**Kick-off: walking tiger toy**

Our retail customers want a battery animal that does more than walk, for the gift season. We will make an electric walking tiger toy robot in astronaut dress. It walks on four legs, looks from side to side, plays a tune, lights its ears and chest, and puffs mist from two rockets on its back. It is for children of three and up, indoors, on tables and hard floors. Plan for 200,000 a year.

We mould our own plastics and buy in electrics. The largest moulding press closes with 100 tonnes. Assembly is by hand with seasonal staff, so nothing may need adjusting, and nothing may be soldered once the body is being closed.

Targets:
- Gift box room: 190 mm long, 110 mm wide, 170 mm high. Mass under 400 g with cells.
- Supply: 4.5 V from AA cells bought anywhere (up to 14.5 mm across, 49.2 to 50.5 mm long). Average draw no more than 3.5 W.
- Walking speed at least 40 mm/s on a smooth floor.
- The mist must be cool to the touch. One filling holds at least 5 ml of tap water. Children will overfill it, and that must not harm the toy.
- A child will hold a leg while it runs, turn the head by force, and lift the toy by an ear. None of this may break it.
- No gap between moving parts may open beyond 5 mm and then close on a finger.
- EN 71-1 and EN IEC 62115 apply. The cells must be out of reach without a tool.
- Factory cost under 7 US dollars, without cells and packaging.

---

## What the floor and the child ask

At 325 g the toy weighs 3.2 N. With a friction of 0.5 the feet can push with 1.6 N, shared by one front and one rear foot. A held leg is the worst load on the drive. Lifting by an ear with a jerk of five times the 400 g limit gives 20 N.

The electrical budget is tight. The motor takes about 0.35 A, lights and sound about 0.1 A, and two mist discs 0.35 A each. With mist on a third of the time, the average is 0.35 + 0.1 + 0.7/3 = 0.68 A, or 3.1 W.

## Choices that set the layout

| Question | Chosen | Rejected | Why it loses |
|---|---|---|---|
| What turns the head | A pin on the left front leg's link | A second motor | Another 0.35 A × 4.5 V = 1.6 W takes the average to 4.7 W |
| First gear stage | Pinion on a crown gear | Worm | At about 35% overall, 0.8 × 101.6 × 0.35 = 28 mN·m; walking needs 31, and with the 1.7 mm throw asked for below still (4.4 + 4.9 + 3.2) × 1.7 = 21, which leaves little for wear and weak cells |
| Rear legs | Rockers on a fixed axle, pushed by bars | A second crankshaft | More gears past the cells, against the cost aim |
| Mist | Piezo mesh discs | Heated wick | Hot, and 1 ml needs 2.6 kJ: 22 minutes at 2 W |
| Cells | Low, between the hips | In the backpack | 69 g high up, beside the water |

The cells also balance the head. The head, about 73 g, sits 24 mm ahead of the front crankshaft: 1,750 g·mm. Three cells, 69 g and 35 mm behind it, give 2,400 g·mm.

## Making the front feet lift

Legs that only swing shuffle on the spot. Each front hip therefore rides on a crank pin of 2.5 mm throw, so it rises and falls 5 mm. Its slotted carrier slides on a steel pin 8.3 mm above the shaft and swings asin(2.5/8.3) = 17.5° each way. A bar 62.6 mm long takes the same crank pin's motion to a 7.3 mm arm on the rear leg, which swings about 20°. The two cranks stand 180° apart, so diagonal legs work together.

Above its crank pin the left carrier has another pin. It works in a fork under the neck and turns the head about 9° each way. A lug stops a forced head at 11°.

## Torque, and a leg that is held

The motor is a size 130 can giving 0.8 mN·m at 8,500 rpm. Stages of 8:28, 9:28, 9:28 and 10:30 make 101.6:1, so the crank turns at 84 rpm. At 55% efficiency it gets 0.8 × 101.6 × 0.55 = 45 mN·m.

Walking needs less. With the front crank pin at its lowest, 0.8 N at the foot becomes 0.8 × (45 + 10.8)/10.8 = 4.1 N at the pin. The rear foot's 0.8 N becomes 0.8 × 45/7.3 = 4.9 N in its bar. At 2.5 mm these take 23 mN·m, and lifting the whole toy adds at most 8.

A stalled motor would put about 115 mN·m on the crank (0.9 A against 0.35 A). So the output gear drives through eight 48° ramps under a spring. At 9.9 N as they ride up, 4.3 mm radius and friction of 0.1 to 0.25, they slip at 58 to 80 mN·m, and the spring's end rubbing on the gear adds 2 to 5. Taken as 90 mN·m, this loads:

- **Last gear pair:** 90/7.5 = 12 N on 2.3 mm of face, about 35 MPa with a form factor of 0.3.
- **Side bar:** 90/2.5 = 36 N, more near dead centre. The flat bar alone would buckle at about 41 N; its rib raises that to about 140 N. Only in the last 15° of crank angle could the load exceed this; the bar has 0.09 mm left to move there, and that case is still to be tested; a bar that stays bent needs a stiffer section.
- **Guide pin:** under 36 N with the crank pin at its top or bottom, 5.5 mm from the boss, on 3 mm steel: 75 MPa. Near dead centre it is more, as in the bar.

Blocks inside the flanks stop a leg that a child forces past its swing. All bearings are plain, which serves the cost aim: steel in greased plastic, or plastic in plastic, like the cranks' 7 mm hubs in bosses of the gearbox.

## Keeping water where it belongs

The tank is flat, so it fills and drains almost whole. Its room is about 48 × 7.4 × 19.8 mm = 7.0 ml, less 1.3 ml for wick guides, lamp notch and lid: about 5.7 ml. The lid is welded, because a seal this long would depend on careful hands. Sprung wicks feed two 16 mm discs. A silicone gasket seals each disc, and a retainer that stops on the cup's lip sets its squeeze without adjustment.

Spilt water leaves each rocket by a 7 × 3 mm slot at its lowest place. The leads leave through a pipe that stands above that water.

## Shells that trap their neighbours

Torso and helmet split along the middle. The seams trap neck, tail, chest dome and face by their flanges or lugs, which saves screws. A torso half covers at most 128 × 75 mm = 96 cm². At 0.4 t/cm² that is 38 t, so a left and a right half can share one tool on the 100 t press.

| Pieces | Material | Process | What it asks of the shape |
|---|---|---|---|
| Body, head, face, collar, tail, legs, rockets, tank, disc retainers, gearbox, cell door, caps | ABS | Injection moulding | Walls of 1.2 to 1.5 mm, draft, cored bosses |
| Visor, ears, chest dome | PC | Injection moulding; polished moulds for visor and ears | Gates on the visor's hidden edge and the dome's lug |
| Gears, cranks, carriers, rockers, bars | Acetal | Injection moulding | Gates clear of running faces |
| Clutch ring | PA6 | Injection moulding | Slips on the acetal gear |
| Hoses | TPE | Injection moulding | Soft heads that push through the flank |
| Gaskets, filler plug | Silicone | Pressing | Undercuts that strip from the mould |
| Crankshaft, gear pins | Steel C10C | Cold heading | One collar each |
| Cell contacts | Steel DC01, nickelled | Stamping | Barbed edges that slide into grooves |
| Clutch and wick springs | Spring steel; stainless 304 | Coiling | Stainless where it stands in water |

Motor, cells, discs, wicks, speaker, switch, lamps, connectors, screws, guide pins and rear axle are bought.

## Wires that seasonal staff can plug in

One FR4 board carries the controller, sound and drivers. Leads are soldered to their parts on the bench; once threaded through, their crimped ends click into six plugs, no two alike. Ear leads run through a sleeve in the neck, disc leads through the backpack's foot. A 1.5 A resettable fuse and a MOSFET guard against shorts and reversed cells.

## Building and opening it

1. Fill the right gearbox half with crankshaft, motor and gears, then screw on the left half.
2. Add left crank, axle, board, bars and right carrier.
3. Weld the tank, load wicks and discs, and close the rockets round it.
4. Close the helmet, snap in the ears, slip on the collar.
5. Lay gearbox, speaker, tail, dome, backpack and head in the right torso half; plug in; add the left carrier and close.
6. Push in the hoses, fit cells and door, screw on the legs and press in their caps.

The cell door has one captive screw. Hip caps prise out to reach the hip screws.

## Against the brief

| Target | Verdict |
|---|---|
| 190 × 110 × 170 mm | Met: 172 × 98 × 154 mm |
| Under 400 g | About 325 g by estimate; to be weighed |
| Any AA cell | Met: 3 × 14.5 = 43.5 mm in a bay of 43.8 mm, a thin margin that the moulding must hold; the springs fill 3.4 to 4.7 mm |
| 4.5 V, 3.5 W average | 3.1 W by budget; to be tested. A puff draws about 1.2 A |
| 40 mm/s | To be tested: 28 mm × 2 × 1.4 Hz = 78 mm/s without slip, but 53 with the shorter throw, of which slip may take only a quarter |
| 5 ml | Met: about 5.7 ml, less some 0.1 ml of air under the leaning roof |
| Cool mist, overfilling | No heater; mist and drainage to be tested |
| Held leg, forced head, lift by an ear | To be tested; a forced head loads its fork before it meets the lug's stop, so fork and carrier pin must be worked out for a crank near dead centre, where the clutch can't yield, and the ear's two prongs for the 20 N jerk |
| Finger gap | **Missed** at the front hips: above the leg it opens to about 6.1 mm and closes to 1.1 mm; behind it (28 mm from shaft to arch, less 17.7 mm of hip, ± 2.5 mm) it runs from about 13 to 8 mm; the other gaps beside the legs, and those round the turning head, are still to be measured |
| EN 71-1, EN IEC 62115 | To be tested; the door needs a screwdriver |
| 7 dollars | Not costed; one motor, one board and plain bearings serve it, but parts, tools and assembly hours must be priced before release |
| 200,000 a year | Not shown: cavities and press hours have to be worked out |
| No adjusting, no soldering at closing | Met as drawn: no part has a setting, and all soldering is done on the bench |

The finger gap is the price of the lift, and the toy can't be released with it: the throw must come down from 2.5 to 1.7 mm, with the arch lowered to match, so that the gap above the leg opens only to 1.1 + 2 × 1.7 = 4.5 mm. Behind the leg it would still run from about 12 to 9 mm, so the arch must be reshaped there too, and every gap beside the legs and round the head shown to trap no finger. The legs are drawn for the longer throw too: where the toy stands, its left front hip would sit (2.5 − 1.7) × sin 50° = 0.6 mm higher, and the rear legs 19° apart in place of 27°, so soles and hip sockets must be redrawn for it to stand level. None of these changes is in the model yet: it still has the 2.5 mm throw and the old arch. The shorter throw cuts the front swing to 12° and the head's turn to about 6° each way, and the speed to 78 × 1.7/2.5 = 53 mm/s without slip, and it puts 90/1.7 = 53 N in the bar of a held leg, which widens the stretch still to be tested near dead centre to asin(53/140) = 22°. Two more things will cost speed: the rear hips do not lift, so those feet skid forward, and the soles lie flat only near one end of their swing. The speed they leave must be worked out; if it is under 40 mm/s, the rear soles need a tread that slides forward but grips backward. The leg joints have no seals, so the toy must not stand in water.

design.py (build123d, millimetres) builds the pieces and their assembly, and ends with product, the parts list, where each made piece names the folder of its shop programs. Its other words: bodies: what moves as one, the first standing still; joins: how the copies of a body hold; joints: a tree, each at 0 in the pose drawn; flexible: thin and springy; loops: pins that close a linkage; couples: gears, screws, belts and cables; followers: pushed along until they touch; cables: drawn only; order: each copy with the way it comes from, and how far; show: about six seconds of the product at work; along: threaded on before the wire is fixed; pushed: stays until it is moved on; yearly: how many are made in a year; spec: the ratings, loads, sizes and flows of such a product; drives: what moves each axis; balances: it walks, flies, swims or balances. Part 1 of 3:

FILE: design.py
"""Walking astronaut tiger with a mist backpack. x runs from nose to tail; the toy's left side looks toward -y."""
import math
from bisect import bisect
from functools import cache
from itertools import accumulate

from build123d import *


def sin(degrees):
    return math.sin(math.radians(degrees))


def cos(degrees):
    return math.cos(math.radians(degrees))


def tan(degrees):
    return math.tan(math.radians(degrees))


def toward(at, distance, angle):
    return (at[0] + distance * cos(angle), at[1] + distance * sin(angle))


def leaning(at, angle):
    """A plane at (x, z) in the middle of the toy, whose normal leans from upright toward the tail."""
    return Plane((at[0], 0, at[1]), x_dir=(cos(angle), 0, -sin(angle)), z_dir=(sin(angle), 0, cos(angle)))


# ---------------------------------------------------------------- sizes
# A place on the side plane is (x, z); a depth is measured from a shell's seam outward.
WALL, THIN_WALL, RIB = 1.5, 1.3, 1.0
DRAFT, BORE_DRAFT, SKIN_DRAFT = 0.7, 0.55, 1.5
RELIEF, LINE_DEPTH, LINE_WIDTH = 0.6, 0.35, 0.8  # raised trim and panel lines
PRESS, LEAD_IN = 0.06, 0.4  # interference of plugs and hubs; chamfer where a pin finds its bore
SCREW_D, PILOT_D, PILOT_DEPTH, CLEAR_D, HEAD_ROOM_D = 2.3, 1.8, 16, 2.6, 5.0  # tapping screws for plastics
BOSS_D, TUBE_D, SPIGOT, SEAT = 4.6, 7.4, 1.2, 1.5  # a boss nests in the tube opposite
BAR_WASHER, HIP_WASHER, WASHER_T = (2.7, 6), (3.2, 7), 0.5  # ISO 7089 M2.5 and M3
LED_D, LED_SEAT_D = 3.0, 3.1  # T-1 lamp

# Leg linkage
CRANK, THROW, CRANK_ANGLE = (-3, 44.2), 2.5, 230  # the left pin's angle; the right one stands opposite
GUIDE, GUIDE_D, GUIDE_PIN, GUIDE_BOSS_D = (CRANK[0], CRANK[1] + 8.3), 3.0, (10.5, 12), 7.2  # the steel pin: its inner end and length
AXLE, AXLE_D, AXLE_LENGTH, ARM, BAR_LENGTH = (59.5, 41), 3.0, 60, 7.3, 62.6
PLAY, GEAR_PLAY, HUB_PLAY = 0.25, 0.1, 0.12
SHAFT_D, SHAFT_FLAT, SHAFT_HALF, COLLAR_D, COLLAR_Y = 3.6, 0.55, 15.5, 5.0, (-9.5, -8.7)
HUB_D, BEARING_D, BEARING_END = 7.0, 9.8, 15.7  # the cranks' hubs run in the gearbox's bosses, close to the legs
CRANK_HUB, CRANK_WEB, BAR_Y, LINK_Y = -COLLAR_Y[0], (15.8, 17.3), (17.4, 19.8), (20, 22.9)  # depths of the layers
PIN_D, WRIST_D, EYE = 5.7, 5.0, (10.2, 8.1)  # the bar's eyes are oval, to pass the guide pin
POST_D, POST_END, POST_FLAT = {"front": 8.4, "rear": 7.2}, {"front": 33.5, "rear": 36}, 0.4
BAR_WIDTH, BAR_RIB = 5.4, (8, 5.5, 1.6, 2.2)  # the rib: its distance from each eye, width and height
NECK_PIN, NECK_PIN_D, NECK_PIN_END = 16.6, 3.4, 15.3  # on the carrier, above its crank pin
CARRIER_WIDTH, ROCKER_WIDTH, ROCKER_LENGTH, ROCKER_HUB = 7.8, 7.4, 12, (10, 1.4)  # the hub: its diameter, and its rise above the axle
STOP_GAP, STOP_SIZE, FRONT_STOP = 0.3, (5, 3), 7.5  # stops for a forced leg; the front ones end so far above the guide pin

# Gear train: 8:28, 9:28, 9:28, 10:30 = 101.6:1; with all play taken up, the contact ratios stay over 1.1
MODULE, SHIFT, PINION_BACKLASH, WHEEL_BACKLASH = 0.5, 0.35, 0.02, 0.08
MOTOR_TEETH, WHEEL_TEETH, PINION_TEETH, LAST_PINION_TEETH, OUTPUT_TEETH = 8, 28, 9, 10, 30
FIRST_RISE, NEXT_RISE = 30, 15
THIRD_GEAR = toward(CRANK, MODULE * (OUTPUT_TEETH + LAST_PINION_TEETH) / 2, FIRST_RISE)
SECOND_GEAR = toward(THIRD_GEAR, MODULE * (WHEEL_TEETH + PINION_TEETH) / 2, NEXT_RISE)
CROWN_GEAR = toward(SECOND_GEAR, MODULE * (WHEEL_TEETH + PINION_TEETH) / 2, NEXT_RISE)
GEARS = (CROWN_GEAR, SECOND_GEAR, THIRD_GEAR)
CROWN_Y, SECOND_Y, THIRD_Y, OUTPUT_Y = (-4.1, -2.85, 1.0), (-1.2, 0.6, 3.6), (1.2, 3.2, 6.9), (4.2, 6.5)  # wheel's faces, pinion's end
CROWN_LEVELS, CROWN_TOOTH = (-2.95, -2.1, -1.7), {6.8: (0.58, 0.3, 0.18), 7.8: (0.74, 0.36, 0.1)}  # half widths at foot, flank and tip, by radius
CROWN_GATE, GATE_RIB = 3.4, 1.6  # the gate's distance from the axis, outside the case's thrust boss, and the width of its rib
GEAR_PIN_D, GEAR_PIN_HALF, GEAR_HUB_D, PIN_COLLAR_Y, PIN_LEAD_IN = 2.0, 11.5, 3.5, (THIRD_Y[2], 7.5), 0.6
GEAR_BOSS = (PIN_COLLAR_Y[1] + GEAR_PLAY, 12.7)
CLUTCH_D, CLUTCH_PLATE, CLUTCH_TEETH, CLUTCH_RISE, CLUTCH_RAMP = 10.4, 1.8, 8, 0.6, 48  # 9 N on greased ramps: it slips at 0.06 to 0.09 N m
CLUTCH_SPRING = dict(wire=0.5, outer=4.8, active_coils=7, free_length=21, fitted_length=OUTPUT_Y[0] - COLLAR_Y[1])
MOTOR, MOTOR_D, MOTOR_FLATS, MOTOR_LENGTH = (CROWN_GEAR[0] + 15, CROWN_GEAR[1]), 20, 15, 25  # size 130 can
PINION_FROM, PINION_LENGTH = 5, 4.6

# Gearbox with its cell bay
CASE_HALF, CASE_TOP, CASE_REAR, CHIN = 10.5, 66, 68, 24.4
BAY_X, BAY_Z, BAY_HALF, BAY_WALL = (3.2, 60.9), (22.8, 38.9), 23.1, 1.2
CASE = [(-10.5, CHIN, 2), (BAY_X[0] + 6, CHIN), (BAY_X[0] + 8, BAY_Z[1] - 0.6), (BAY_X[1] - 4, BAY_Z[1] - 0.6), (BAY_X[1] - 3, BAY_Z[0]), (CASE_REAR, BAY_Z[0]), (CASE_REAR, CASE_TOP, 3),
        (19, CASE_TOP, 8), (1, 57.8, 6), (-3, 54.1), (-13, 53, 7), (-13, 38, 4), (-10.5, 34.5)]
CASE_SCREWS = [(0.4, 27.7), (27, 43.5), (33, 62.8), (65, 38.5)]
CASE_DOWELS, DOWEL_D, DOWEL_LENGTH = [(15, 40.8), (47.6, 40.8)], 2.6, 5.5  # they enter before the gear pins do
CASE_LUG, LUG_HALF, LUG_PEG_D = (57.2, 70), 2.5, 2.6
CASE_WIRE_HOLES = [(-6, 35.6), (64, 32.5)]
WIRE_FORKS, FORK_POST = [((-10, 39), -15), ((6, 42.6), 35)], (2, 1.2, 14.8)  # place and heading; a post's diameter, the gap, its end
CELL_D, CELL_LENGTH, CELL_PITCH, CELL_Z = 14.3, 50.3, 14.5, 30.15  # IEC R6 (AA)
BRIDGE_Z, END_Z, WING = (24.3, 35.2), (25.3, 36.4), 1.0  # the plates stand at different heights, so that each stops against the other half
STRIP, CONTACT_HALF, CONTACT_BEND, DIMPLE, PLATE_BARB = 0.4, 3.8, 0.6, (3, 0.6), (1.5, 0.25)
RAIL_HEIGHT, RAIL_LIP, GROOVE_WIDTH, GROOVE_PLAY = 1.9, 0.9, 0.8, 0.3  # the rails keep a reversed cell off the dimple
CELL_END = BAY_WALL + STRIP + DIMPLE[1]  # from the bay's end to a cell's pip
CELL_SPRING = dict(wire=0.5, base=7, tip=4, free_length=8.5, fitted_length=BAY_X[1] - BAY_X[0] - CELL_END - CELL_LENGTH - BAY_WALL - STRIP)  # 3.5 to 4.7 N on cells of 49.2 to 50.5
LUG_Z, LUG_ROOT, LUG_LENGTH = (31.2, 33.6), 0.6, 3.1
SWITCH, SWITCH_SIZE, SWITCH_TRAVEL, KNOB, KNOB_LENGTH = (-6, CHIN + THIN_WALL + 0.1), (6, 11.5, 5.5), 3, 3, 7.5  # SPDT slide switch without ears
DOOR_T, DOOR_SCREW_X, DOOR_TAB_HALF, NUT_Z = 1.4, 64.4, 3.5, (26.6, 28.2)
DOOR_SCREW_LENGTH, WAIST_D, WAIST_LENGTH, CLIP_D, CLIP_T = 8, 1.5, 4.8, 4, 0.4  # a waisted M2 screw, kept in the door by a DIN 6799 clip

# Circuit board
BOARD_SIZE, BOARD_T, BOARD_AT, BOARD_DEPTH = (45, 23), 1.0, (31, 64), 16
BOARD_HOLES = [(-7, -4), (19, -4)]
SERIES = {"JST PH": (2, 1.95, (-2.8, 1.7), 6, 8), "JST ZH": (1.5, 1.5, (-2.2, 1.3), 4.5, 6), "PicoBlade": (1.25, 1.5, (-1.15, 2.05), 4.2, 5.7)}  # pitch, length past the end pins, sides, height, mated height
SOCKETS = {"Battery": ("JST PH", 2, -18.2), "Chest": ("PicoBlade", 3, -11.4), "Ear": ("PicoBlade", 4, -4.2), "Backpack": ("PicoBlade", 6, 4.9), "Motor": ("JST ZH", 2, 12.9), "Speaker": ("PicoBlade", 2, 18.4)}  # no two alike
SOCKET_ROW, SOCKET_WALL = 8.2, 0.5

# Torso. A row is one section: its upper end (x, z), its lower end (x, z), its half width, the fullness above and below, the crest's place.
TORSO = [(64, 82.5, 64, 21.3, 29.5, 2.3, 3.6, 0.46), (54, 84.5, 46, 20.7, 33, 2.3, 5, 0.43), (47, 85.5, 23, 20.7, 34, 2.3, 5, 0.42), (42, 87, 1, 20.7, 35, 2.3, 4.3, 0.43),
         (38.5, 88.5, -16, 22.5, 35.5, 2.35, 2.9, 0.46), (35, 90.5, -27.5, 28.5, 35.5, 2.3, 2.3, 0.5), (31.5, 92.5, -34.5, 38, 35.5, 2.1, 2.1, 0.5), (26, 96, -38.5, 47.5, 35.5, 2.1, 2.1, 0.5)]
RUMP, RECESS_FLOOR = 25.5, 24.8
RECESSES = [[(-29, 10), (25, 10), (25, 64.4, 25.5), (-22.5, 64.4, 24.5)], [(38, 10), (92, 10), (75.5, 61, 14), (38, 61, 22)]]
TORSO_LINES = [[(47, 81), (53, 80.3), (58, 79.3)], [(57.5, 80), (55.3, 71), (51.5, 58)], [(74, 54.5), (83, 57.5), (92, 63)]]
TORSO_SCREWS = [(30.5, 85.5), (69.5, 73.5), (73.5, 31), (-15.5, 28.5)]  # from the right flank
WAIST_SCREW, WAIST_BOSS = (31.8, 30.8), 28.3
SPEAKER, SPEAKER_D, SPEAKER_RIM = (81, 52), 27, 2.3
SOUND_SLOTS, SLOT_SIZE = (48.5, 52.8, 57.1), (7.8, 1.1)
DOME, DOME_R, DOME_SKIRT, DOME_LUG = leaning((-30.3, 33), -122), 11.5, 5.6, (6, 14.5, 1.3)
TAIL, TAIL_LENGTH, TAIL_BALL_D, TAIL_FLANGE_D, TAIL_NECK_D = leaning((79.6, 75.8), 43), 21.4, 12, 14.5, 7
HOSE_D, HOSE_RIBS, HOSE_FLANGE, HOSE_FLANGE_D = 5.6, 11, (27, 72.6), 16
HOSE_PEGS, HOSE_FUNNEL = [(5, 6.6), (3, 3.9)], 9  # stem and head, under the flange and at the upper end; the holes' taper
HOSE_PATH = [(28.5, -36, 72), (37.3, -34, 71.8), (44.2, -28.8, 75.8), (48.8, -21, 83.8)]

# Neck and collar
NECK_LEAN, NECK_AT, NECK_D, NECK_HEIGHT = 37, (-4.6, 70.2), 20, 37.5
NECK = leaning(NECK_AT, -NECK_LEAN)
COLLAR_FOOT, COLLAR_TOP, COLLAR_HEIGHT, COLLAR_MOUTH, BUCKLE_END = (43, 37.5), (40.3, 36), 11, (37.7, 34.6), -17
COLLAR_EDGE = 0.6
COLLAR_KEY = (1.6, 3, 2.5)
FORK_AT, FORK_GAP, FORK_T, FORK_DEPTH, FORK_END = -3.95, 4.3, 2.5, 11.2, 18.3
NECK_LUG, NECK_STOP = (12.3, 2), 11  # a lug on the journal meets the deck 11 degrees each way
SLEEVE_X, SLEEVE_Z, SLEEVE_D = 4, (-4, 11), (2, 2.8)  # round the ear leads

# Head, about the helmet's centre
HELMET_R, HELMET_HALF, HELMET_POLE, RIM_D, RIM_SUNK = 45.3, 41.5, 25, 4.6, 0.7
RIM_SIDE, RIM_BROW, RIM_CHIN = (-3.3, 6), (-19.2, 41), (-20.6, -40.3)
HELMET_LINES = [[(-3, -3.2), (0, -3), (3, -2.9)], [(22, 1.2), (33, 2.1), (40, 5.5), (46, 8)]]
HELMET_PAD = (6, 16, 11)
HELMET_SCREWS = [(6.5, 36.5, 2), (31, 7, 9), (7, -28.5, 11)]  # (x, z, depth of the joint), from the right
PHONE, PHONE_D, PHONE_TILT, PHONE_KEY, PHONE_SLOPE = (12.4, -41.8, -3), 20.4, (5, 0, 13), (2.6, 5), 16
VISOR_SHIFT, VISOR_GAP, FACE_FLANGE = 1.1, 0.45, (-1.9, -0.6)
FACE_R, FACE_DEPTH = 37, 33.5
FACE_BUMPS = [((-25.6, -6, -9), 14), ((-25.6, 6, -9), 14), ((-22, 0, -16.5), 13), ((-32, 0, -2.5), 8.5), ((-21.3, -14, 10), 11), ((-21.3, 14, 10), 11)]  # muzzle, chin, nose and eyes
EAR_X, EAR_TIP, EAR_FRONT, EAR_BACK, EAR_SCREW = 14, 4.6, 5.3, 7.8, (36.3, 38)
EAR = [(32.3, 51.3, 45.3, 45.3, 0.6, 2.3, 2.3, 0.5), (25.5, 47.4, 47.2, 37, 0.87, 2.3, 2.3, 0.5), (19.5, 42.6, 45.7, 28, 1, 2.3, 2.3, 0.5), (14.5, 37.5, 42, 18.5, 1, 2.3, 2.3, 0.5), (11, 31, 34.5, 9.3, 0.95, 2.3, 2.3, 0.5)]
EAR_JOINT = 3
EAR_PINS = [(39, 49), (24.5, 42), (41, 24)]
EAR_PRONGS, PRONG, EAR_SOCKET, BARB = (24.5, 31.5), (3.2, 1.2), 20.5, 0.5
EAR_LAMP = (18.8, 27, 24.5)  # x, z, depth

# Legs, about the hip, as the left ones stand
LEG_SEAM, LEG_INNER = 35.8, 10.2
HIP_R = {"front": 16.5, "rear": 17.3}  # the front lobe's crown is lower, to pass under its arch at the top of the crank's throw
LEGS = {
    "front": dict(
        rows=[(-14, 8.5, 15.5, -9, 12, 2.7, 2.7, 0.5), (-17.7, 1, 8.5, -16, 11.7, 2.6, 2.6, 0.5), (-19.3, -7, 1.2, -21.8, 10.6, 2.5, 2.5, 0.5), (-22, -12.5, -4.3, -27.2, 10, 2.4, 2.4, 0.5), (-26.3, -17.5, -7.5, -31, 10.4, 2.4, 2.4, 0.5),
              (-33, -18.6, -9, -33.5, 11.2, 2.4, 2.4, 0.5), (-39.3, -22.2, -10.5, -36.5, 12, 2.4, 2.4, 0.5), (-43.2, -27.8, -11.8, -39.5, 12.3, 2.4, 2.4, 0.5), (-45.2, -34.5, -13.3, -44.5, 12.4, 2.4, 2.4, 0.5)],
        sole=((-12, -42.3), 19.9), ankle=(-15, -28, 10.4, 40), screws=[(-30, -27.5), (-7.5, -13.5)],
        cuff=[(-24.5, -9), (-23.3, -16), (-20.5, -22), (-15, -27), (-4, -32)], toe=[(-32.3, -13), (-50, -13), (-50, -40), (-37.5, -40)], heel=[(-17.5, -35), (-22, -44), (-7, -47), (-7, -37.5)], seams=[]),
    "rear": dict(
        rows=[(-10.4, -14.3, 10.4, 14.3, 12, 2.7, 2.7, 0.5), (-4, -17.8, 16, 7.8, 11.7, 2.6, 2.6, 0.5), (2, -19, 20, 2.3, 11, 2.5, 2.5, 0.5), (6.5, -19.8, 26.7, -2.8, 10.6, 2.4, 2.8, 0.52), (8.7, -22.3, 32.3, -9.2, 10.8, 2.4, 3.2, 0.55),
              (7.6, -26.8, 35.6, -14.5, 11.2, 2.4, 3.2, 0.55), (7, -32.5, 38.2, -19, 11.8, 2.4, 3, 0.53), (9.2, -39, 40.2, -23, 12, 2.4, 2.7, 0.5), (12, -44.5, 41.7, -28.5, 12, 2.4, 2.6, 0.5)],
        sole=((10.5, -40.5), -29), ankle=(28.2, -16.9, 10, 105), screws=[(19, -28.5), (14, -6)],
        cuff=[(6.5, -22.7), (14, -20.9), (23, -19), (30, -16), (38, -13)], toe=[(8.6, -27), (0, -25), (8, -48), (21, -45)], heel=[(35, -16.5), (34.5, -32), (46, -26), (44, -16)],
        seams=[[(17.5, 8.5), (13.5, 1.5), (17, -4), (23, -7.5), (27.5, -12)], [(28, -7), (30.5, -5.5), (33, -4)], [(31, -10.3), (33, -9), (35.5, -7.3)]]),
}
CUFF_WIDTH, CUFF_BEAD_D, SOLE_WELT, SOLE_CAMBER, TOE_HALF, TOE_STEP = 1.6, 2.6, 2.2, 3, 4.5, (0.7, 0.4)  # the middle toe stands as a flat step
SHIN_ARROW = [(19.2, -13.4), (20.7, -10.7), (17.7, -10.7)]
HIP_CAP_D, HIP_SEAT, HIP_CAP_RISE = 20.6, 10, 3.2
HIP_PLUG_D, HIP_SLEEVE, HOOK_ANGLE = 13, 6, 36
ANKLE_CAP_D, ANKLE_RING_D, ANKLE_PEG_D, ANKLE_KEY = 7.8, 11.5, 3, (1.4, 2.6)

# Backpack, along the rockets from their front faces
PACK, ROCKET_Y = leaning((32, 108.9), 9), 15
ROCKET = [(0, 9.7), (13, 13.1), (27, 14.5), (41, 13.6), (52.5, 11.4)]  # (x, radius)
ROCKET_LINE, ROCKET_RIMS, OUTLET_D, NOSE_R, NOSE_LENGTH = 27, (0.6, 1.2), 10.6, 7.4, 10.5
FIN = [(10.5, 23.8, 9.6, 4.8), (14.5, 24.8, 7.5, 4.3), (17.5, 26.4, 5.1, 3.5), (19.3, 27.6, 2.8, 2.1), (19.9, 28, 0.8, 0.6)]  # (z, x, half length, half width)
WEB_X, WEB_HALF, WEB_TOP = (8, 50), 6.2, 7.2
FOOT_X, FOOT_HALF, FOOT_END, FOOT_PINS, FOOT_PIN_Z, FOOT_PIN_D = (12.8, 32), 15.5, -25.2, (16.7, 28.1), -20.6, 4
PEDESTAL_X, PEDESTAL_TOP, PEDESTAL_HALF = (10, 34.8), -16.6, 19.4
PACK_SCREW, PACK_WIRE_D, STANDPIPE_END = (18.5, 9.2), 3, 2  # the leads leave by a pipe that stands above spilt water
TANK_X, TANK_HALF, TANK_Z, TANK_CORNER, TANK_WALL = (25, 46, 50.1), 25.3, (-4.5, 5.5), 3, 1.2  # mouth, rear wall, lip; flat, so that it fills and drains whole: 6 ml
CUP_D, TANK_NOTCH, TANK_RIBS = 20, (40.5, 4.5), (30, 5.5)  # the discs' cups, room for the lamp, the shells' ribs
DIRECTOR = (0.6, 0.35)  # base and height of the lid's weld ridge; the lid is drawn standing on it, before it melts
LID_X = TANK_X[0] - DIRECTOR[1]
FILLER_X, FILLER_D, FILLER_BORE, FILLER_TOP = 33, 7.4, 5, 11.6
TETHER_X, TETHER_D, TETHER_BARB, TETHER_TAIL, TOWER_D = 18.5, 3, 4.6, (2, 11), 7.4  # the tail pulls the barb through
DISC_D, DISC_T, GASKET_D, GASKET_T, GASKET_BORE = 16, 0.6, 17.4, 2.8, 9  # 16 mm piezo mesh disc
GASKET_SQUEEZE, CUP_BORE, RETAINER_PRESS, RETAINER_FLANGE, LEAD_HOLE = 0.55, 17.5, 0.09, (19.4, 1), (6.2, 1.8)
VENT, DRAIN_X, DRAIN = 0.6, 44.5, (7, 3)
WICK_D, WICK_X, WICK_GUIDE = 5, 31, (9, 3.7, -1.2)  # the guide: length, half width and lower edge; the wick lies bare beneath it
WICK_SPRING = dict(wire=0.3, outer=4.6, active_coils=5, free_length=9, fitted_length=WICK_X - LID_X)
LIP_GAP = WICK_SPRING["outer"] + 1.4  # the lid's locating lip stops short of each spring


# ---------------------------------------------------------------- where the linkage stands
def linkage(crank_angle):
    """The crank pin, and the lean of carrier, rocker and bar, for one side."""
    pin = toward(CRANK, THROW, crank_angle)
    span = math.dist(pin, AXLE)
    spread = math.degrees(math.acos((span**2 + ARM**2 - BAR_LENGTH**2) / (2 * span * ARM)))
    rocker = math.degrees(math.atan2(pin[0] - AXLE[0], pin[1] - AXLE[1])) + spread
    wrist = toward(AXLE, ARM, 90 - rocker)
    return dict(pin=pin, wrist=wrist, front=math.degrees(math.atan2(GUIDE[0] - pin[0], GUIDE[1] - pin[1])), rear=rocker, bar=math.degrees(math.atan2(pin[1] - wrist[1], wrist[0] - pin[0])))


def lean_ends(link):
    """How far a link leans each way over one turn of the crank."""
    leans = [linkage(angle)[link] for angle in range(360)]
    return min(leans), max(leans)


def head_turn(crank_angle):
    """The left carrier's pin pushes the fork under the neck."""
    side = linkage(crank_angle)
    x, z = toward(side["pin"], NECK_PIN, 90 - side["front"])
    return math.degrees(math.asin((NECK.to_local_coords(Vector(x, 0, z)).X - FORK_AT) / ((NECK_PIN_END + FORK_END) / 2)))


LEFT, RIGHT, HEAD_TURN = linkage(CRANK_ANGLE), linkage(CRANK_ANGLE + 180), head_turn(CRANK_ANGLE)
HEAD_NECK = leaning(toward((0, 0), -NECK_HEIGHT, 90 + NECK_LEAN), -NECK_LEAN)  # the neck's plane, seen from the head


# ---------------------------------------------------------------- shapes that many pieces share
def profile(points, y=0.0):
    """A face in the side plane through (x, z) or (x, z, corner radius)."""
    spots = [Vector(p[0], y, p[1]) for p in points]
    face = Face(Wire.make_polygon(spots))
    for spot, p in zip(spots, points):
        if len(p) > 2:
            face = face.fillet_2d(p[2], [face.vertices().sort_by_distance(spot)[0]])
    return face


def inset(points, by):
    """An anticlockwise outline moved inward, with its corner radii."""
    out = []
    for a, p, b in zip(points[-1:] + points[:-1], points, points[1:] + points[:1]):
        u, v = Vector(p[0] - a[0], p[1] - a[1]).normalized(), Vector(b[0] - p[0], b[1] - p[1]).normalized()
        step = (u + v) * (by / (1 + u.dot(v)))
        out.append((p[0] - step.Y, p[1] + step.X, *(max(r - math.copysign(1, u.cross(v).Z) * by, 0.3) for r in p[2:])))
    return out


def prism(points, near, far, draft=DRAFT):
    """An anticlockwise side outline drawn toward -y from depth near to depth far; it narrows by the draft."""
    first = profile(points, -near)
    if not draft:
        return Solid.extrude(first, (0, near - far, 0))
    last = profile(inset(points, abs(far - near) * tan(draft)), -far)
    return Solid.make_loft([first.outer_wire(), last.outer_wire()], ruled=True)


def oblong(x0, x1, z0, z1, *radius):
    return [(x0, z0, *radius), (x1, z0, *radius), (x1, z1, *radius), (x0, z1, *radius)]


def block(x0, x1, y0, y1, z0, z1):
    return Solid.make_box(x1 - x0, y1 - y0, z1 - z0, Plane((x0, y0, z0)))


def slab(x0, x1, y0, y1, z0, z1, draft=DRAFT, radius=0.0):
    """A box that narrows by the draft from z0 to z1."""
    outline = oblong(x0, x1, y0, y1, *([radius] if radius else []))
    return Rot(-90, 0, 0) * prism(outline, z0, z1, draft)


def lengthwise(outline, start, end, draft=0.0):
    """An outline (y, z) drawn along x; it narrows by the draft."""
    return Rot(0, 0, 90) * prism(outline, start, end, draft)


def upright(x, y):
    return Plane((x, y, 0))


def band(points, width, near=-3.0, far=60.0):
    """A curved strip on the side plane, drawn through the piece: a panel line or a raised seam."""
    line = Edge.make_spline([Vector(x, -near, z) for x, z in points])
    rails = [[line @ (k / 12) + (line % (k / 12)).cross(Vector(0, way * width / 2, 0)) for k in range(13)] for way in (1, -1)]
    edges = [*(Edge.make_spline(r) for r in rails), *(Edge.make_line(rails[0][k], rails[1][k]) for k in (0, -1))]
    return Solid.extrude(Face(Wire(edges)), (0, near - far, 0))


def peg(at, d, near, far, draft=DRAFT):
    """A round post or hole at (x, z) from depth near, where it is d across, to depth far; it narrows by the draft."""
    plane, length = Plane((at[0], -near, at[1]), x_dir=(1, 0, 0), z_dir=(0, near - far, 0)), abs(far - near)
    return Solid.make_cone(d / 2, d / 2 - length * tan(draft), length, plane) if draft else Solid.make_cylinder(d / 2, length, plane)


def lead_in(at, d, mouth, way=1, size=LEAD_IN):
    """The chamfer at the mouth of a bore that runs on outward (way 1) or toward the seam (way -1)."""
    return peg(at, d + 2 * size + 0.2, mouth - way * 0.1, mouth + way * (size + 0.1), 45)


def turned(points, plane=Plane.XY):
    """(radius, height) or (radius, height, corner radius) revolved about the plane's normal."""
    return plane.location * Solid.revolve(profile(points), 360, Axis.Z)


def beyond(plane, level=0.0, draft=1.0):
    """All that lies above a leaning plane; its face falls away from the middle by the draft."""
    return plane.location * Pos(0, 0, level) * Rot(draft, 0, 0) * block(-90, 90, -70, 10, 0, 90)


def arch(row, below):
    """One section of a pillow: a superellipse over the line from (x0, z0) to (x1, z1)."""
    x0, z0, x1, z1, high, full0, full1, crest = row
    a, b, up = Vector(x0, below, z0), Vector(x1, below, z1), Vector(0, -high - below, 0)
    top, lean = a + (b - a) * crest, (b - a).normalized() * (up.length * tan(SKIN_DRAFT))
    fine = []
    for k in range(401):
        end, inward, full = (a, lean, full0) if k <= 200 else (b, -lean, full1)
        rise, run = (abs(f(k * 0.45)) ** (2 / full) for f in (sin, cos))
        fine.append(top + (end + inward * rise - top) * run + up * rise)
    fine[0], fine[-1] = a, b
    run = [0, *accumulate((q - p).length for p, q in zip(fine, fine[1:]))]
    spots = [(bisect(run, s := run[-1] * k / 14) - 1, s) for k in range(1, 14)]
    points = [a, *(fine[i] + (fine[i + 1] - fine[i]) * ((s - run[i]) / (run[i + 1] - run[i])) for i, s in spots), b]
    ways = [(lean + up * way).normalized() * (run[-1] / 14) for way in (1, -1)]
    return Wire([Edge.make_spline(points, ways, parameters=list(range(15)), scale=False), Edge.make_line(b, a)])


def even(rows, count):
    """Rows at even steps, on curves that pass through the given ones and never overshoot them."""
    steps = [math.hypot((math.dist(a[:2], b[:2]) + math.dist(a[2:4], b[2:4])) / 2, (b[4] - a[4]) / 2) for a, b in zip(rows, rows[1:])]
    rates = [[(v - u) / h for u, v in zip(a, b)] for a, b, h in zip(rows, rows[1:], steps)]
    slopes = [rates[0], *([2 * p * q / (p + q) if p * q > 0 else 0 for p, q in zip(a, b)] for a, b in zip(rates, rates[1:])), rates[-1]]
    out = []
    for i in range(count):
        s, k = i * sum(steps) / (count - 1), 0
        while k < len(steps) - 1 and s > steps[k]:
            s, k = s - steps[k], k + 1
        t, h = s / steps[k], steps[k]
        out.append([(1 + 2 * t) * (1 - t) ** 2 * a + t * (1 - t) ** 2 * h * p + t * t * (3 - 2 * t) * b + t * t * (t - 1) * h * q for a, b, p, q in zip(rows[k], rows[k + 1], slopes[k], slopes[k + 1])])
    return out


def pillow(rows, dome, grow=0.0, count=26, reach=90):
    """Half a sculpted body, rising toward -y from the side plane. Each row is a section: its two ends (x, z, x, z), its height,
    the fullness of each flank and the place of its crest. A dome of that depth closes it before the first row, turning through reach; grow moves the skin outward."""
    grown = []
    for k, row in enumerate(rows):
        before, after = rows[max(k - 1, 0)], rows[min(k + 1, len(rows) - 1)]
        ends = []
        for i in (0, 2):
            way = sum((Vector(q[i] - p[i], q[i + 1] - p[i + 1]).normalized() for p, q in ((before, row), (row, after)) if p is not q), Vector()).normalized()
            out = Vector(row[i] - row[2 - i], row[i + 1] - row[3 - i]).normalized()
            normal = Vector(-way.Y, way.X) * math.copysign(1, way.X * out.Y - way.Y * out.X)
            step = out * (grow / out.dot(normal)) if k in (0, len(rows) - 1) else normal * grow
            ends += [row[i] + step.X, row[i + 1] + step.Y]
        grown.append((*ends, row[4] + grow, *row[5:]))
    x0, z0, x1, z1, high, full0, full1, crest = grown[0]
    a, b = Vector(x0, z0), Vector(x1, z1)
    middle, out = a + (b - a) * crest, Vector(z0 - z1, x1 - x0).normalized()
    out *= math.copysign(dome + grow, out.dot(Vector(x0 - grown[1][0], z0 - grown[1][1])))
    full, cap = min(full0, full1), []
    for turn in (reach * max(k, 0.35) / 10 for k in range(10)):
        wide, ahead = sin(turn) / sin(reach), (cos(turn) - cos(reach)) / (1 - cos(reach))
        p, q = (middle + (e - middle) * wide + out * ahead for e in (a, b))
        cap.append((p.X, p.Y, q.X, q.Y, high * ((1 - cos(turn) ** full) / (1 - cos(reach) ** full)) ** (1 / full), *(2 + (f - 2) * wide**2 for f in (full0, full1)), crest))
    return Solid.make_loft([arch(row, 0.4) for row in even(cap + grown, count)])


def ball(radius, at=(0, 0, 0), pole=(1, 0, 0), seam=(0, 0, 1)):
    return Plane(at, x_dir=seam, z_dir=pole).location * Solid.make_sphere(radius)


def spheroid(radius, half, turn=HELMET_POLE):
    """A ball flattened along y; its poles are turned to where the helmet is open."""
    squash = Matrix([[1, 0, 0, 0], [0, half / radius, 0, 0], [0, 0, 1, 0]])
    return ball(radius, pole=(cos(turn), sin(turn), 0), seam=(-sin(turn), cos(turn), 0)).transform_geometry(squash)


def egg(radius, length, plane=Plane.XY):
    """Half an ellipsoid that stands on the plane."""
    arc = Edge.make_ellipse(radius, length, Plane.XZ, start_angle=0, end_angle=90)
    return plane.location * Solid.revolve(Face(Wire([arc, Edge.make_line(arc @ 1, (0, 0, 0)), Edge.make_line((0, 0, 0), arc @ 0)])), 360, Axis.Z)


def rod(d, start, end, plane=Plane.XY, draft=0.0):
    """A cylinder along the plane's normal, d across at start; it narrows by the draft."""
    return turned([(0, start), (d / 2, start), (d / 2 - abs(end - start) * tan(draft), end), (0, end)], plane)


def ovals(rows, ruled=False):
    """A loft through ellipses (z, x, half length, half width)."""
    return Solid.make_loft([Wire([Edge.make_ellipse(a, b, Plane((x, 0, z)))]) for z, x, a, b in rows], ruled)


def depth_of(shape, at):
    """How far a half body reaches from the seam at (x, z)."""
    return max(-point.Y for point, _ in shape.find_intersection_points(Axis((at[0], 0, at[1]), (0, -1, 0))))


def near_side():
    return block(-150, 150, -100, 0, -150, 150)


def flipped(shape, plane=Plane.XZ):
    return shape.mirror(plane)


def screw_boss(at, room, joint=-SPIGOT):
    """The boss that takes a screw's thread, and its pilot hole."""
    wall = depth_of(room, at)
    return peg(at, BOSS_D, joint, wall + 8, -DRAFT), peg(at, PILOT_D + 0.03, joint - 0.5, min(wall - 1.2, joint + PILOT_DEPTH), BORE_DRAFT)


def screw_tube(at, joint=SPIGOT):
    """The tube that a screw's head sinks into, the well for the head, and the bore with the boss's nest."""
    well = peg(at, HEAD_ROOM_D, joint + SEAT, 50, -DRAFT)
    return peg(at, TUBE_D, joint - SPIGOT, 50, -DRAFT), well, peg(at, CLEAR_D, joint - 2, joint + 2, 0) + peg(at, BOSS_D + 0.2, joint - 2, joint, 0)


# ---------------------------------------------------------------- torso
@cache
def torso_skin(grow=0.0):
    return pillow(TORSO, RUMP, grow, 30)


@cache
def torso_form(grow=0.0):
    """Half the torso with its pedestal, neck deck and hip recesses."""
    stand = prism(oblong(PEDESTAL_X[0] - grow, PEDESTAL_X[1] + grow, PEDESTAL_TOP - 15, PEDESTAL_TOP + grow, 2.5 + grow), -0.2, PEDESTAL_HALF + grow, 1.5)
    stand = stand.fillet(2.2 + grow, stand.faces().sort_by(Axis.Y)[0].edges())
    form = torso_skin(grow) + PACK.location * stand - beyond(NECK, grow)
    return form - [prism(inset(recess, grow), RECESS_FLOOR + grow, 45, -2) for recess in RECESSES]


def torso_openings():
    """What opens at the seam: neck and its stop, collar keys, dome, tail, pedestal, cell door, switch and sound slots."""
    key = COLLAR_MOUTH[0] + COLLAR_KEY[0] / 2
    return [
        rod(NECK_D + 2 * PLAY, -WALL - 1, 1, NECK),
        NECK.location * prism(oblong(NECK_D / 2 - 2, NECK_LUG[0] + 0.5, -WALL - 1, 1), -1, NECK_LUG[0] * sin(NECK_STOP) + NECK_LUG[1] * cos(NECK_STOP)),
        *(NECK.location * prism(oblong(s - 1, s + 1, -WALL - 0.6, 1), -1, COLLAR_KEY[1] / 2 + 0.15, 0) for s in (key, -key)),
        rod(2 * DOME_R + 0.3, -DOME_SKIRT - 1, 6, DOME),
        rod(TAIL_NECK_D + 0.3, -4, 3, TAIL),
        PACK.location * prism(oblong(FOOT_X[0] - 0.4, FOOT_X[1] + 0.4, PEDESTAL_TOP - 3, PEDESTAL_TOP + 2), -1, FOOT_HALF + 0.2),
        prism(oblong(BAY_X[0] - 0.45, BAY_X[1] + 0.45, 15, 33), -1, BAY_HALF + 0.1),
        prism(oblong(BAY_X[1] - 2, CASE_REAR + 0.4, 15, 27), -1, CASE_HALF + 0.2),
        prism(oblong(SWITCH[0] - KNOB / 2 - 0.3, SWITCH[0] + KNOB / 2 + 0.3, 15, CHIN), -1, (KNOB + SWITCH_TRAVEL) / 2 + 0.3),
        *(prism(oblong(SPEAKER[0] + 3.5, TORSO[0][0] + RUMP + 0.3, z - SLOT_SIZE[1] / 2, z + SLOT_SIZE[1] / 2), -1, SLOT_SIZE[0] / 2) for z in SOUND_SLOTS),
    ]


def leg_stops():
    """Blocks inside the flank, just past each end of a carrier's and a rocker's swing: they take a forced leg's load off bar and crank."""
    stops, (length, width) = [], STOP_SIZE
    for link, (x, z), half, top in (("front", GUIDE, CARRIER_WIDTH / 2, FRONT_STOP), ("rear", AXLE, ROCKER_WIDTH / 2, ROCKER_LENGTH)):
        for way, lean in zip((-1, 1), lean_ends(link)):
            face = way * (half + STOP_GAP)
            stops.append(Pos(x, 0, z) * Rot(0, lean, 0) * prism(oblong(*sorted((face, face + way * length)), top - width, top), RECESS_FLOOR, LINK_Y[0] + 0.2))
    return stops


def waist_well():
    return peg(WAIST_SCREW, HEAD_ROOM_D, WAIST_BOSS + THIN_WALL, 40, -DRAFT)


def hose_ends():
    return [HOSE_FLANGE, HOSE_PATH[-1][::2]]


def hose_catches():
    """The depths at which the two holes for the hose open inside."""
    return [depth_of(torso_form(-WALL), HOSE_FLANGE) - 2.5, PEDESTAL_HALF - WALL]


@cache
def torso_half():
    """What both halves have, drawn as the left one."""
    room, (x, z) = torso_form(-WALL), SPEAKER
    speaker_axis = leaning(SPEAKER, 90)
    with BuildPart() as fittings:
        for front in (x + 0.25, x - SPEAKER_RIM - 0.15 - THIN_WALL):  # the speaker's rim slides between two ribs
            add(prism(oblong(front, front + THIN_WALL - 0.1, z - 10, z + 10), 5, 26, -BORE_DRAFT) - rod(SPEAKER_D - 4, -6, 3, speaker_axis))
        for level in (z - 8, z + 8):
            add(prism(oblong(x - SPEAKER_RIM - 0.6, x + 0.6, level - 0.6, level + 0.6), 5, 26, -BORE_DRAFT) - rod(SPEAKER_D + 0.2, -6, 3, speaker_axis))
        add(TAIL.location * prism(oblong(-TAIL_FLANGE_D / 2 + 0.2, TAIL_FLANGE_D / 2 - 0.2, -2.2, 3), -1, 18, -DRAFT))
        add(peg(CASE_LUG, BOSS_D + 0.2, LUG_HALF + 0.1, 34, -DRAFT))
        add(peg(WAIST_SCREW, TUBE_D, WAIST_BOSS - 1.5, 36, -DRAFT))
        add(peg(HOSE_FLANGE, HOSE_PEGS[0][0] + 2.6, hose_catches()[0], 40, -DRAFT))
        add(DOME.location * prism(oblong(-DOME_LUG[0] / 2 - 1.2, DOME_LUG[0] / 2 + 1.2, -DOME_SKIRT - 1.2, -DOME_SKIRT + DOME_LUG[2] + 1.2), DOME_R, 24, -DRAFT))
        for at in FOOT_PINS:  # the backpack's pins, webbed to the pedestal's roof
            add(PACK.location * peg((at, FOOT_PIN_Z), FOOT_PIN_D, FOOT_HALF - 1.4, PEDESTAL_HALF, -DRAFT))
            add(PACK.location * peg((at, FOOT_PIN_Z), FOOT_PIN_D, FOOT_HALF - 1.4, FOOT_HALF - 2.1, 35))
            add(PACK.location * prism(oblong(at - 1.5, at + 1.5, FOOT_PIN_Z, PEDESTAL_TOP - 0.5), FOOT_HALF + 0.3, PEDESTAL_HALF, -DRAFT))
        add(leg_stops())
        add(peg(AXLE, ROCKER_HUB[0] + 1, RECESS_FLOOR, LINK_Y[1] + 0.15))  # thrust ring for the rocker's hub
    with BuildPart() as half:
        add(torso_form())
        add([band(line, LINE_WIDTH) - torso_form(-LINE_DEPTH) for line in TORSO_LINES], mode=Mode.SUBTRACT)
        add(room - fittings.part, mode=Mode.SUBTRACT)
        add(turned([(0, -1.9), (TAIL_FLANGE_D / 2 - 0.6, -1.7), (TAIL_FLANGE_D / 2 - 0.6, 0.1), (0, 0.4)], TAIL))  # the tail's seat
        add(near_side(), mode=Mode.INTERSECT)
        add(torso_openings(), mode=Mode.SUBTRACT)
        add(peg(CRANK, POST_D["front"] + 2 * THROW + 1, 20, 28, 0), mode=Mode.SUBTRACT)
        add([peg(AXLE, ROCKER_WIDTH + 0.4, 20, 28, 0), lead_in(AXLE, ROCKER_WIDTH + 0.4, LINK_Y[1] + 0.15, size=0.3)], mode=Mode.SUBTRACT)  # the rear leg's outer bearing
        for at, catch, (stem, _) in zip(hose_ends(), hose_catches(), HOSE_PEGS):  # the holes open out like funnels, for the soft heads
            add([peg(at, stem, catch - 1, catch + 1, 0), peg(at, stem, catch + 0.8, catch + 7, -HOSE_FUNNEL)], mode=Mode.SUBTRACT)
        add([waist_well(), peg(WAIST_SCREW, CLEAR_D, 24, 30, 0), peg(WAIST_SCREW, BOSS_D + 0.3, 24, WAIST_BOSS, 0)], mode=Mode.SUBTRACT)
        add(peg(CASE_LUG, LUG_PEG_D + 0.2, 0, depth_of(room, CASE_LUG) - 1.5, BORE_DRAFT), mode=Mode.SUBTRACT)
        add(DOME.location * prism(oblong(-DOME_LUG[0] / 2 - 0.15, DOME_LUG[0] / 2 + 0.15, -DOME_SKIRT - 0.15, -DOME_SKIRT + DOME_LUG[2] + 0.15), 10, DOME_LUG[1] + 0.3), mode=Mode.SUBTRACT)
    return half.part


def make_torso_left():
    with BuildPart() as shell:
        add(torso_half())
        for at in TORSO_SCREWS:
            boss, pilot = screw_boss(at, torso_form(-WALL))
            add((boss & torso_form(-WALL / 2)) + (boss & block(-150, 150, -1, 5, 0, 150)))
            add(pilot, mode=Mode.SUBTRACT)
    return shell.part


def make_torso_right():
    with BuildPart() as shell:
        add(torso_half())
        for at in TORSO_SCREWS:
            tube, well, bore = screw_tube(at)
            add(tube & torso_form(-WALL / 2))
            add([well, bore], mode=Mode.SUBTRACT)
        mirror(about=Plane.XZ, mode=Mode.REPLACE)
    return shell.part


def collar_form(grow=0.0, low=0.0, high=COLLAR_HEIGHT):
    sizes = [[foot + (top - foot) * z / COLLAR_HEIGHT + grow for foot, top in zip(COLLAR_FOOT, COLLAR_TOP)] for z in (low, high)]
    return ovals([(z, 0, *size) for z, size in zip((low, high), sizes)], ruled=True)


def make_collar():
    with BuildPart() as collar:
        add(collar_form())
        fillet(collar.faces().sort_by(Axis.Z)[-1].edges(), 1.2)
        fillet(collar.faces().sort_by(Axis.Z)[0].edges(), COLLAR_EDGE)
        top = COLLAR_HEIGHT - 1.8
        buckle = collar_form(1.2, 0, top)
        add(buckle.fillet(COLLAR_EDGE, buckle.edges().filter_by(GeomType.LINE, reverse=True).filter_by(Plane.XY)) & prism([(-50, -1), (BUCKLE_END + 0.4, -1), (BUCKLE_END, top + 0.1, 2.5), (-50, top + 0.1)], -50, 50, 0))
        add(collar_form(-WALL, -1, COLLAR_HEIGHT - WALL), mode=Mode.SUBTRACT)
        for turn in range(30, 360, 60):  # ribs that stand on the torso's deck
            add(Rot(0, 0, turn) * slab(30, 46, -RIB / 2, RIB / 2, 0, COLLAR_HEIGHT - 1, -DRAFT) & collar_form(-WALL / 2))
        with PolarLocations(COLLAR_MOUTH[0], 2):  # keys
            add(slab(0, COLLAR_KEY[0], -COLLAR_KEY[1] / 2, COLLAR_KEY[1] / 2, -COLLAR_KEY[2], COLLAR_HEIGHT - 1, -DRAFT))
        add(ovals([(-3, 0, COLLAR_MOUTH[0] + 0.15, COLLAR_MOUTH[1] + 0.15), (COLLAR_HEIGHT + 1, 0, COLLAR_MOUTH[0] - 0.05, COLLAR_MOUTH[1] - 0.05)], ruled=True), mode=Mode.SUBTRACT)
    return collar.part


def make_chest_dome():
    gem = rod(2 * DOME_R - 0.2, -DOME_SKIRT, DOME_R + 1, draft=DRAFT)
    for ring, (rise, count) in enumerate(((12, 16), (29, 16), (46, 12), (66, 7), (90, 1))):
        for k in range(count):
            turn = (k + ring / 2) * 360 / count + 4
            way = Vector(cos(rise) * cos(turn), cos(rise) * sin(turn), sin(rise))
            gem = gem.split(Plane(way * (DOME_R - 0.4), z_dir=way), Keep.BOTTOM)
    with BuildPart() as dome:
        add(gem)
        with Locations((0, 0, -DOME_SKIRT)):  # a lug for each torso half
            Box(DOME_LUG[0], 2 * DOME_LUG[1], DOME_LUG[2], align=(Align.CENTER, Align.CENTER, Align.MIN))
        add(dome_room() - rod(LED_D + 2.2, 0, DOME_R, draft=-DRAFT), mode=Mode.SUBTRACT)
        add(rod(LED_SEAT_D, -1, DOME_R - 2.5), mode=Mode.SUBTRACT)  # the lamp's socket
    return dome.part


def dome_room(wall=1.9):
    inner = DOME_R - wall
    return turned([(0, -DOME_SKIRT - 1), (inner + 0.15, -DOME_SKIRT - 1), (inner, inner, inner - 0.1), (0, inner)])


def tail_bore():
    return rod(4.4, -5, TAIL_LENGTH + 3, draft=1)


def make_tail():
    with BuildPart() as tail:
        with BuildSketch(Plane.XZ) as side:
            neck, flange = TAIL_NECK_D / 2, TAIL_FLANGE_D / 2
            Polygon((0, -4.4), (5.3, -4.3), (5.3, -2.5), (neck, -2.35), (neck, 0.4), (flange, 0.5), (flange, 2.5), (4.5, 3), (2.7, TAIL_LENGTH - 4), (0, TAIL_LENGTH - 4), align=None)
            fillet(side.vertices().filter_by_position(Axis.Y, 2, 4), 1.2)
        revolve(axis=Axis.Z)
        with Locations((0, 0, TAIL_LENGTH)):
            Sphere(TAIL_BALL_D / 2)
        add(tail_bore(), mode=Mode.SUBTRACT)
    return tail.part


def hose_line():
    return Edge.make_spline([Vector(p) for p in HOSE_PATH])


def hose_seat():
    """The plane of the flank under the hose's flange."""
    point, normal = min(torso_skin().find_intersection_points(Axis((HOSE_FLANGE[0], 0, HOSE_FLANGE[1]), (0, -1, 0))), key=lambda hit: hit[0].Y)
    return Plane(point, x_dir=Vector(0, 0, 1).cross(normal), z_dir=normal)

@cache
def make_hose_left():
    line, seat, r = hose_line(), hose_seat(), HOSE_FLANGE_D / 2
    rib = [(0, -2), (HOSE_D / 2 - 0.8, -2), (HOSE_D / 2, -0.6), (HOSE_D / 2, 0.6), (HOSE_D / 2 - 0.8, 2), (0, 2)]
    with BuildPart() as hose:
        add(turned([(0, -2), (r, -2), (r - 0.5, 0.9), (6.2, 1.3), (5.6, 2.1), (4.8, 2.3), (4.2, 3.1), (3.5, 3.3), (2.9, 4.1), (0, 4.3)], seat))
        add(prism([(HOSE_FLANGE[0] + 4.8, HOSE_FLANGE[1] - 4), (HOSE_FLANGE[0] + 10, HOSE_FLANGE[1] - 5), (HOSE_FLANGE[0] + 10, HOSE_FLANGE[1] + 3.5), (HOSE_FLANGE[0] + 4.8, HOSE_FLANGE[1] + 2.8)], 20, 45, 0), mode=Mode.SUBTRACT)
        for k in range(HOSE_RIBS):
            add(turned(rib, Plane(line @ (k / (HOSE_RIBS - 1)), z_dir=line % (k / (HOSE_RIBS - 1)))))
        add(torso_form(0.08), mode=Mode.SUBTRACT)
        for at, catch, (stem, head), root in zip(hose_ends(), hose_catches(), HOSE_PEGS, (2 - seat.origin.Y, PEDESTAL_HALF + 1.5)):
            add([peg(at, stem - 0.05, catch - 0.1, root, 0), peg(at, head, catch - 0.1, catch - 0.6, 0), peg(at, head, catch - 0.6, catch - 2, 36)])
    return hose.part


def make_hose_right():
    return flipped(make_hose_left())


# ---------------------------------------------------------------- head
def on_helmet(x, z):
    return Vector(x, -HELMET_HALF * math.sqrt(max(1 - (x * x + z * z) / HELMET_R**2, 0)), z)


def phone_seat():
    """The face of the left earphone's boss; its x runs toward the tail."""
    return Plane(Pos(PHONE) * Rot(PHONE_TILT) * Rot(90, 0, 0))


def rim_x(z):
    """The rim sweeps back from brow and chin to the cheek."""
    end = RIM_BROW if z > RIM_SIDE[1] else RIM_CHIN
    return RIM_SIDE[0] + (end[0] - RIM_SIDE[0]) * ((z - RIM_SIDE[1]) / (end[1] - RIM_SIDE[1])) ** 2


def rim_line():
    points = []
    for turn in range(-15, 196, 15):
        z = 0
        for _ in range(20):
            across = math.sqrt(1 - (rim_x(z) / HELMET_R) ** 2)
            z = (HELMET_R * across - RIM_SUNK) * cos(turn)
        points.append(Vector(rim_x(z), (RIM_SUNK - HELMET_HALF * across) * sin(turn), z))
    return Edge.make_spline(points)


def window():
    """The visor's opening, along the middle of the rim's bead."""
    edge = Edge.make_spline([Vector(rim_x(z), 15, z) for z in range(48, -49, -8)])
    rest = Wire.make_polygon([edge @ 1, (-60, 15, -48), (-60, 15, 48), edge @ 0], close=False)
    return Solid.extrude(Face(Wire([edge, *rest.edges()])), (0, -70, 0))


@cache
def helmet_form(grow=0.0):
    """The whole helmet's ball on its neck."""
    under = turned([(0, -20), (50, -20), (50, 3 - grow), (0, 0.25 - grow)], HEAD_NECK)
    return spheroid(HELMET_R + grow, HELMET_HALF + grow) - under + rod(NECK_D + 2 * grow, 3 * grow - 3, 8, HEAD_NECK)


def ear_slot(grow=0.0, near=EAR_SOCKET - 1):
    return prism(oblong(EAR_X - PRONG[0] - 0.15 - grow, EAR_X + 0.15 + grow, EAR_PRONGS[0] - 0.1 - grow, EAR_PRONGS[1] + 0.1 + grow), near, 42, -0.5)


def phone_recess():
    """The earphone's bed with its two keys; its walls slope more than the boss tilts."""
    width, length = PHONE_KEY
    keys = [slab(0.1 - width / 2, width / 2 - 0.1, *sorted((way * (PHONE_D / 2 - length + 0.1), way * 15)), -0.9, 1.5, PHONE_SLOPE) for way in (1, -1)]
    return phone_seat().location * (rod(PHONE_D + 0.1, -0.8, 1, draft=-PHONE_SLOPE) - keys)


def phone_hollow(grow=0.0):
    return rod(PHONE_D - 1 + 2 * grow, -0.8 - WALL + grow, -8, phone_seat(), -PHONE_SLOPE - 3)


def helmet_pad():
    """The raised plate at the back of the head, with round corners and edges."""
    low, high, half = HELMET_PAD
    outline = [(-half, low + 0.6, 2.5), (4, low - 0.2), (4, high + 0.2), (-half, high - 0.6, 2.5)]
    pad = spheroid(HELMET_R + 1.3, HELMET_HALF + 1.3) & lengthwise(outline, 38, 50)
    return pad.solid().fillet(1, [edge for edge in pad.faces().sort_by(Axis.X)[-1].edges() if edge.center().Y < 3.5])


@cache
def helmet_half():
    """What both halves have, drawn as the left one."""
    room, neck = helmet_form(-WALL), NECK_D / 2
    path = rim_line()
    with BuildPart() as fittings:
        add(ear_slot(THIN_WALL, EAR_SOCKET))
        add(peg(EAR_LAMP[:2], LED_D + 2.2, EAR_LAMP[2], 40, -DRAFT))
        for z in (-24, 24):  # the face's flange lies against these ribs
            add(prism(oblong(FACE_FLANGE[1] + 0.1, FACE_FLANGE[1] + 4, z - 0.65, z + 0.65), -on_helmet(0, z).Y - 7, 42, -DRAFT))
    with BuildPart() as half:
        add(helmet_form() & near_side())
        add([band(line, LINE_WIDTH) - spheroid(HELMET_R - LINE_DEPTH, HELMET_HALF - LINE_DEPTH) for line in HELMET_LINES], mode=Mode.SUBTRACT)
        add(window(), mode=Mode.SUBTRACT)
        add(Solid.sweep(Face(Wire.make_circle(RIM_D / 2, Plane(path @ 0, z_dir=path % 0))), path))
        add(helmet_pad())
        add(turned([(0, -8), (PHONE_D / 2 + 4, -8), (PHONE_D / 2 + 1.2, 0, 0.6), (0, 0)], phone_seat()))
        add(turned([(0, -3.6), (neck + 3, -3.4), (neck + 3, -2.1), (neck - 0.5, -1.85), (neck - 0.5, 0.05), (neck + 2.5, 0.15), (neck + 2.5, 2.6), (0, 2.6)], HEAD_NECK))  # journal and flange
        add(HEAD_NECK.location * prism(oblong(neck - 1, NECK_LUG[0], -2.4, 0.5), -1, NECK_LUG[1]))
        add(room - fittings.part, mode=Mode.SUBTRACT)
        add(near_side(), mode=Mode.INTERSECT)
        add([phone_recess(), phone_hollow()], mode=Mode.SUBTRACT)
        add([ear_slot(), peg(EAR_LAMP[:2], LED_SEAT_D, EAR_LAMP[2] - 1, 40, 0)], mode=Mode.SUBTRACT)
    return half.part


def make_helmet_left():
    with BuildPart() as shell:
        add(helmet_half())
        for x, z, joint in HELMET_SCREWS:
            boss, pilot = screw_boss((x, z), helmet_form(-WALL), joint)
            add(boss & helmet_form(-WALL / 2))
            add(pilot, mode=Mode.SUBTRACT)
        for way in (1, -1):  # the fork that the carrier's pin swings
            inner, outer = (FORK_AT + way * (FORK_GAP / 2 + t) for t in (-0.1, FORK_T))
            add(HEAD_NECK.location * prism(oblong(min(inner, outer), max(inner, outer), -FORK_DEPTH, -2.7), 0, FORK_END, 0.5))
    return shell.part


def make_helmet_right():
    with BuildPart() as shell:
        add(helmet_half())
        for x, z, joint in HELMET_SCREWS:
            tube, well, bore = screw_tube((x, z), -joint)
            add(tube & helmet_form(-WALL / 2))
            add([well, bore], mode=Mode.SUBTRACT)
        mirror(about=Plane.XZ, mode=Mode.REPLACE)
    return shell.part


def visor_form(grow=0.0):
    inside = WALL + VISOR_GAP - grow
    return Pos(-VISOR_SHIFT, 0, 0) * Rot(0, 180, 0) * spheroid(HELMET_R - inside - 0.3, HELMET_HALF - inside, 90)


def make_visor():
    with BuildPart() as visor:
        add(visor_form())
        add(visor_form(-THIN_WALL), mode=Mode.SUBTRACT)
        split(bisect_by=Plane.YZ.offset(FACE_FLANGE[0] - 0.05), keep=Keep.BOTTOM)
    return visor.part


def face_form(grow=0.0):
    base = leaning((FACE_FLANGE[1] - grow, 0), -90)
    bumps = [ball(r + grow, at, (0, -at[2], at[1]), (1, 0, 0)) for at, r in FACE_BUMPS]
    return egg(FACE_R + grow, FACE_DEPTH, base).fuse(*bumps)


def make_tiger_face():
    with BuildPart() as face:
        with BuildSketch(Plane.YZ.offset(FACE_FLANGE[1])):
            Ellipse(HELMET_HALF - WALL - 0.25, HELMET_R - WALL - 0.25)
            with Locations((0, -HELMET_R)):  # clears the helmet's floor
                Rectangle(40, 6.4, mode=Mode.SUBTRACT)
        extrude(amount=FACE_FLANGE[0] - FACE_FLANGE[1])
        add(face_form())
        add(face_form(-THIN_WALL), mode=Mode.SUBTRACT)
    return face.part


def make_earphone():
    width, length = PHONE_KEY
    with BuildPart() as disc:
        add(turned([(0, -0.8), (PHONE_D / 2, -0.8), (PHONE_D / 2, 0.2), (PHONE_D / 2 - 3, 0.8, 20), (0, 0.9)]))
        with PolarLocations(PHONE_D / 2, 2, 90):
            Box(2 * length, width, 4, mode=Mode.SUBTRACT)
    return disc.part


# The ears are drawn flat: x runs outward from the helmet's middle, and the back half rises toward -y.
EAR_PLACE = Pos(EAR_X, 0, 0) * Rot(0, 0, 90)


@cache
def ear_form(height, grow=0.0):
    return pillow([(*row[:4], row[4] * height, *row[5:]) for row in EAR], EAR_TIP, grow, 22, 55)


def helmet_under_ear():
    return EAR_PLACE.inverse() * spheroid(HELMET_R + 0.1, HELMET_HALF + 0.1)


@cache
def make_ear_back_right():
    tube, well, bore = screw_tube(EAR_SCREW, EAR_JOINT)
    pins = [peg(at, 3.4, 0, 12, -DRAFT) for at in EAR_PINS]
    with BuildPart() as half:
        add(ear_form(EAR_BACK) & near_side())
        add(ear_form(EAR_BACK, -THIN_WALL) - [tube, *pins], mode=Mode.SUBTRACT)
        add([well, bore, *(peg(at, 1.5, -1, 1.8, 0) for at in EAR_PINS)], mode=Mode.SUBTRACT)
        add(helmet_under_ear(), mode=Mode.SUBTRACT)
    return half.part


@cache
def make_ear_front_right():
    room = ear_form(EAR_FRONT, -THIN_WALL)
    pilot = peg(EAR_SCREW, PILOT_D, -4, depth_of(room, EAR_SCREW) - 0.2, BORE_DRAFT)
    with BuildPart() as half:
        add(ear_form(EAR_FRONT) & near_side())
        add(room - [peg(EAR_SCREW, BOSS_D, -EAR_JOINT, 9, -DRAFT), *(peg(at, 3, 0, 9, -DRAFT) for at in EAR_PINS)], mode=Mode.SUBTRACT)
        add([peg(EAR_SCREW, BOSS_D, -EAR_JOINT, 0.5, -DRAFT), *(peg(at, 1.4, 0.5, -1.5) for at in EAR_PINS)])
        add(pilot, mode=Mode.SUBTRACT)
        add(flipped(helmet_under_ear()), mode=Mode.SUBTRACT)
        for z, way in zip(EAR_PRONGS, (-1, 1)):  # two barbed prongs snap into the helmet
            tip, catch, inner = EAR_SOCKET - 2.8, EAR_SOCKET - 0.1, z - way * PRONG[1]
            root = -on_helmet(EAR_X - EAR_FRONT, min(z, inner)).Y + 3.5
            prong = [(tip, inner), (root, inner), (root, z), (catch, z), (catch, z + way * (BARB + 0.1)), (catch - 0.5, z + way * (BARB + 0.1)), (tip, z - way * 0.3)][::way]
            add(prism(prong, 0, PRONG[0], 0))
            add((prism(oblong(tip, root, *sorted((z, inner))), 1, 9, 0) & ear_form(EAR_FRONT, -THIN_WALL / 2)) - flipped(helmet_under_ear()))
        mirror(about=Plane.XZ, mode=Mode.REPLACE)
    return half.part


def make_ear_back_left():
    return flipped(make_ear_back_right(), Plane.YZ)
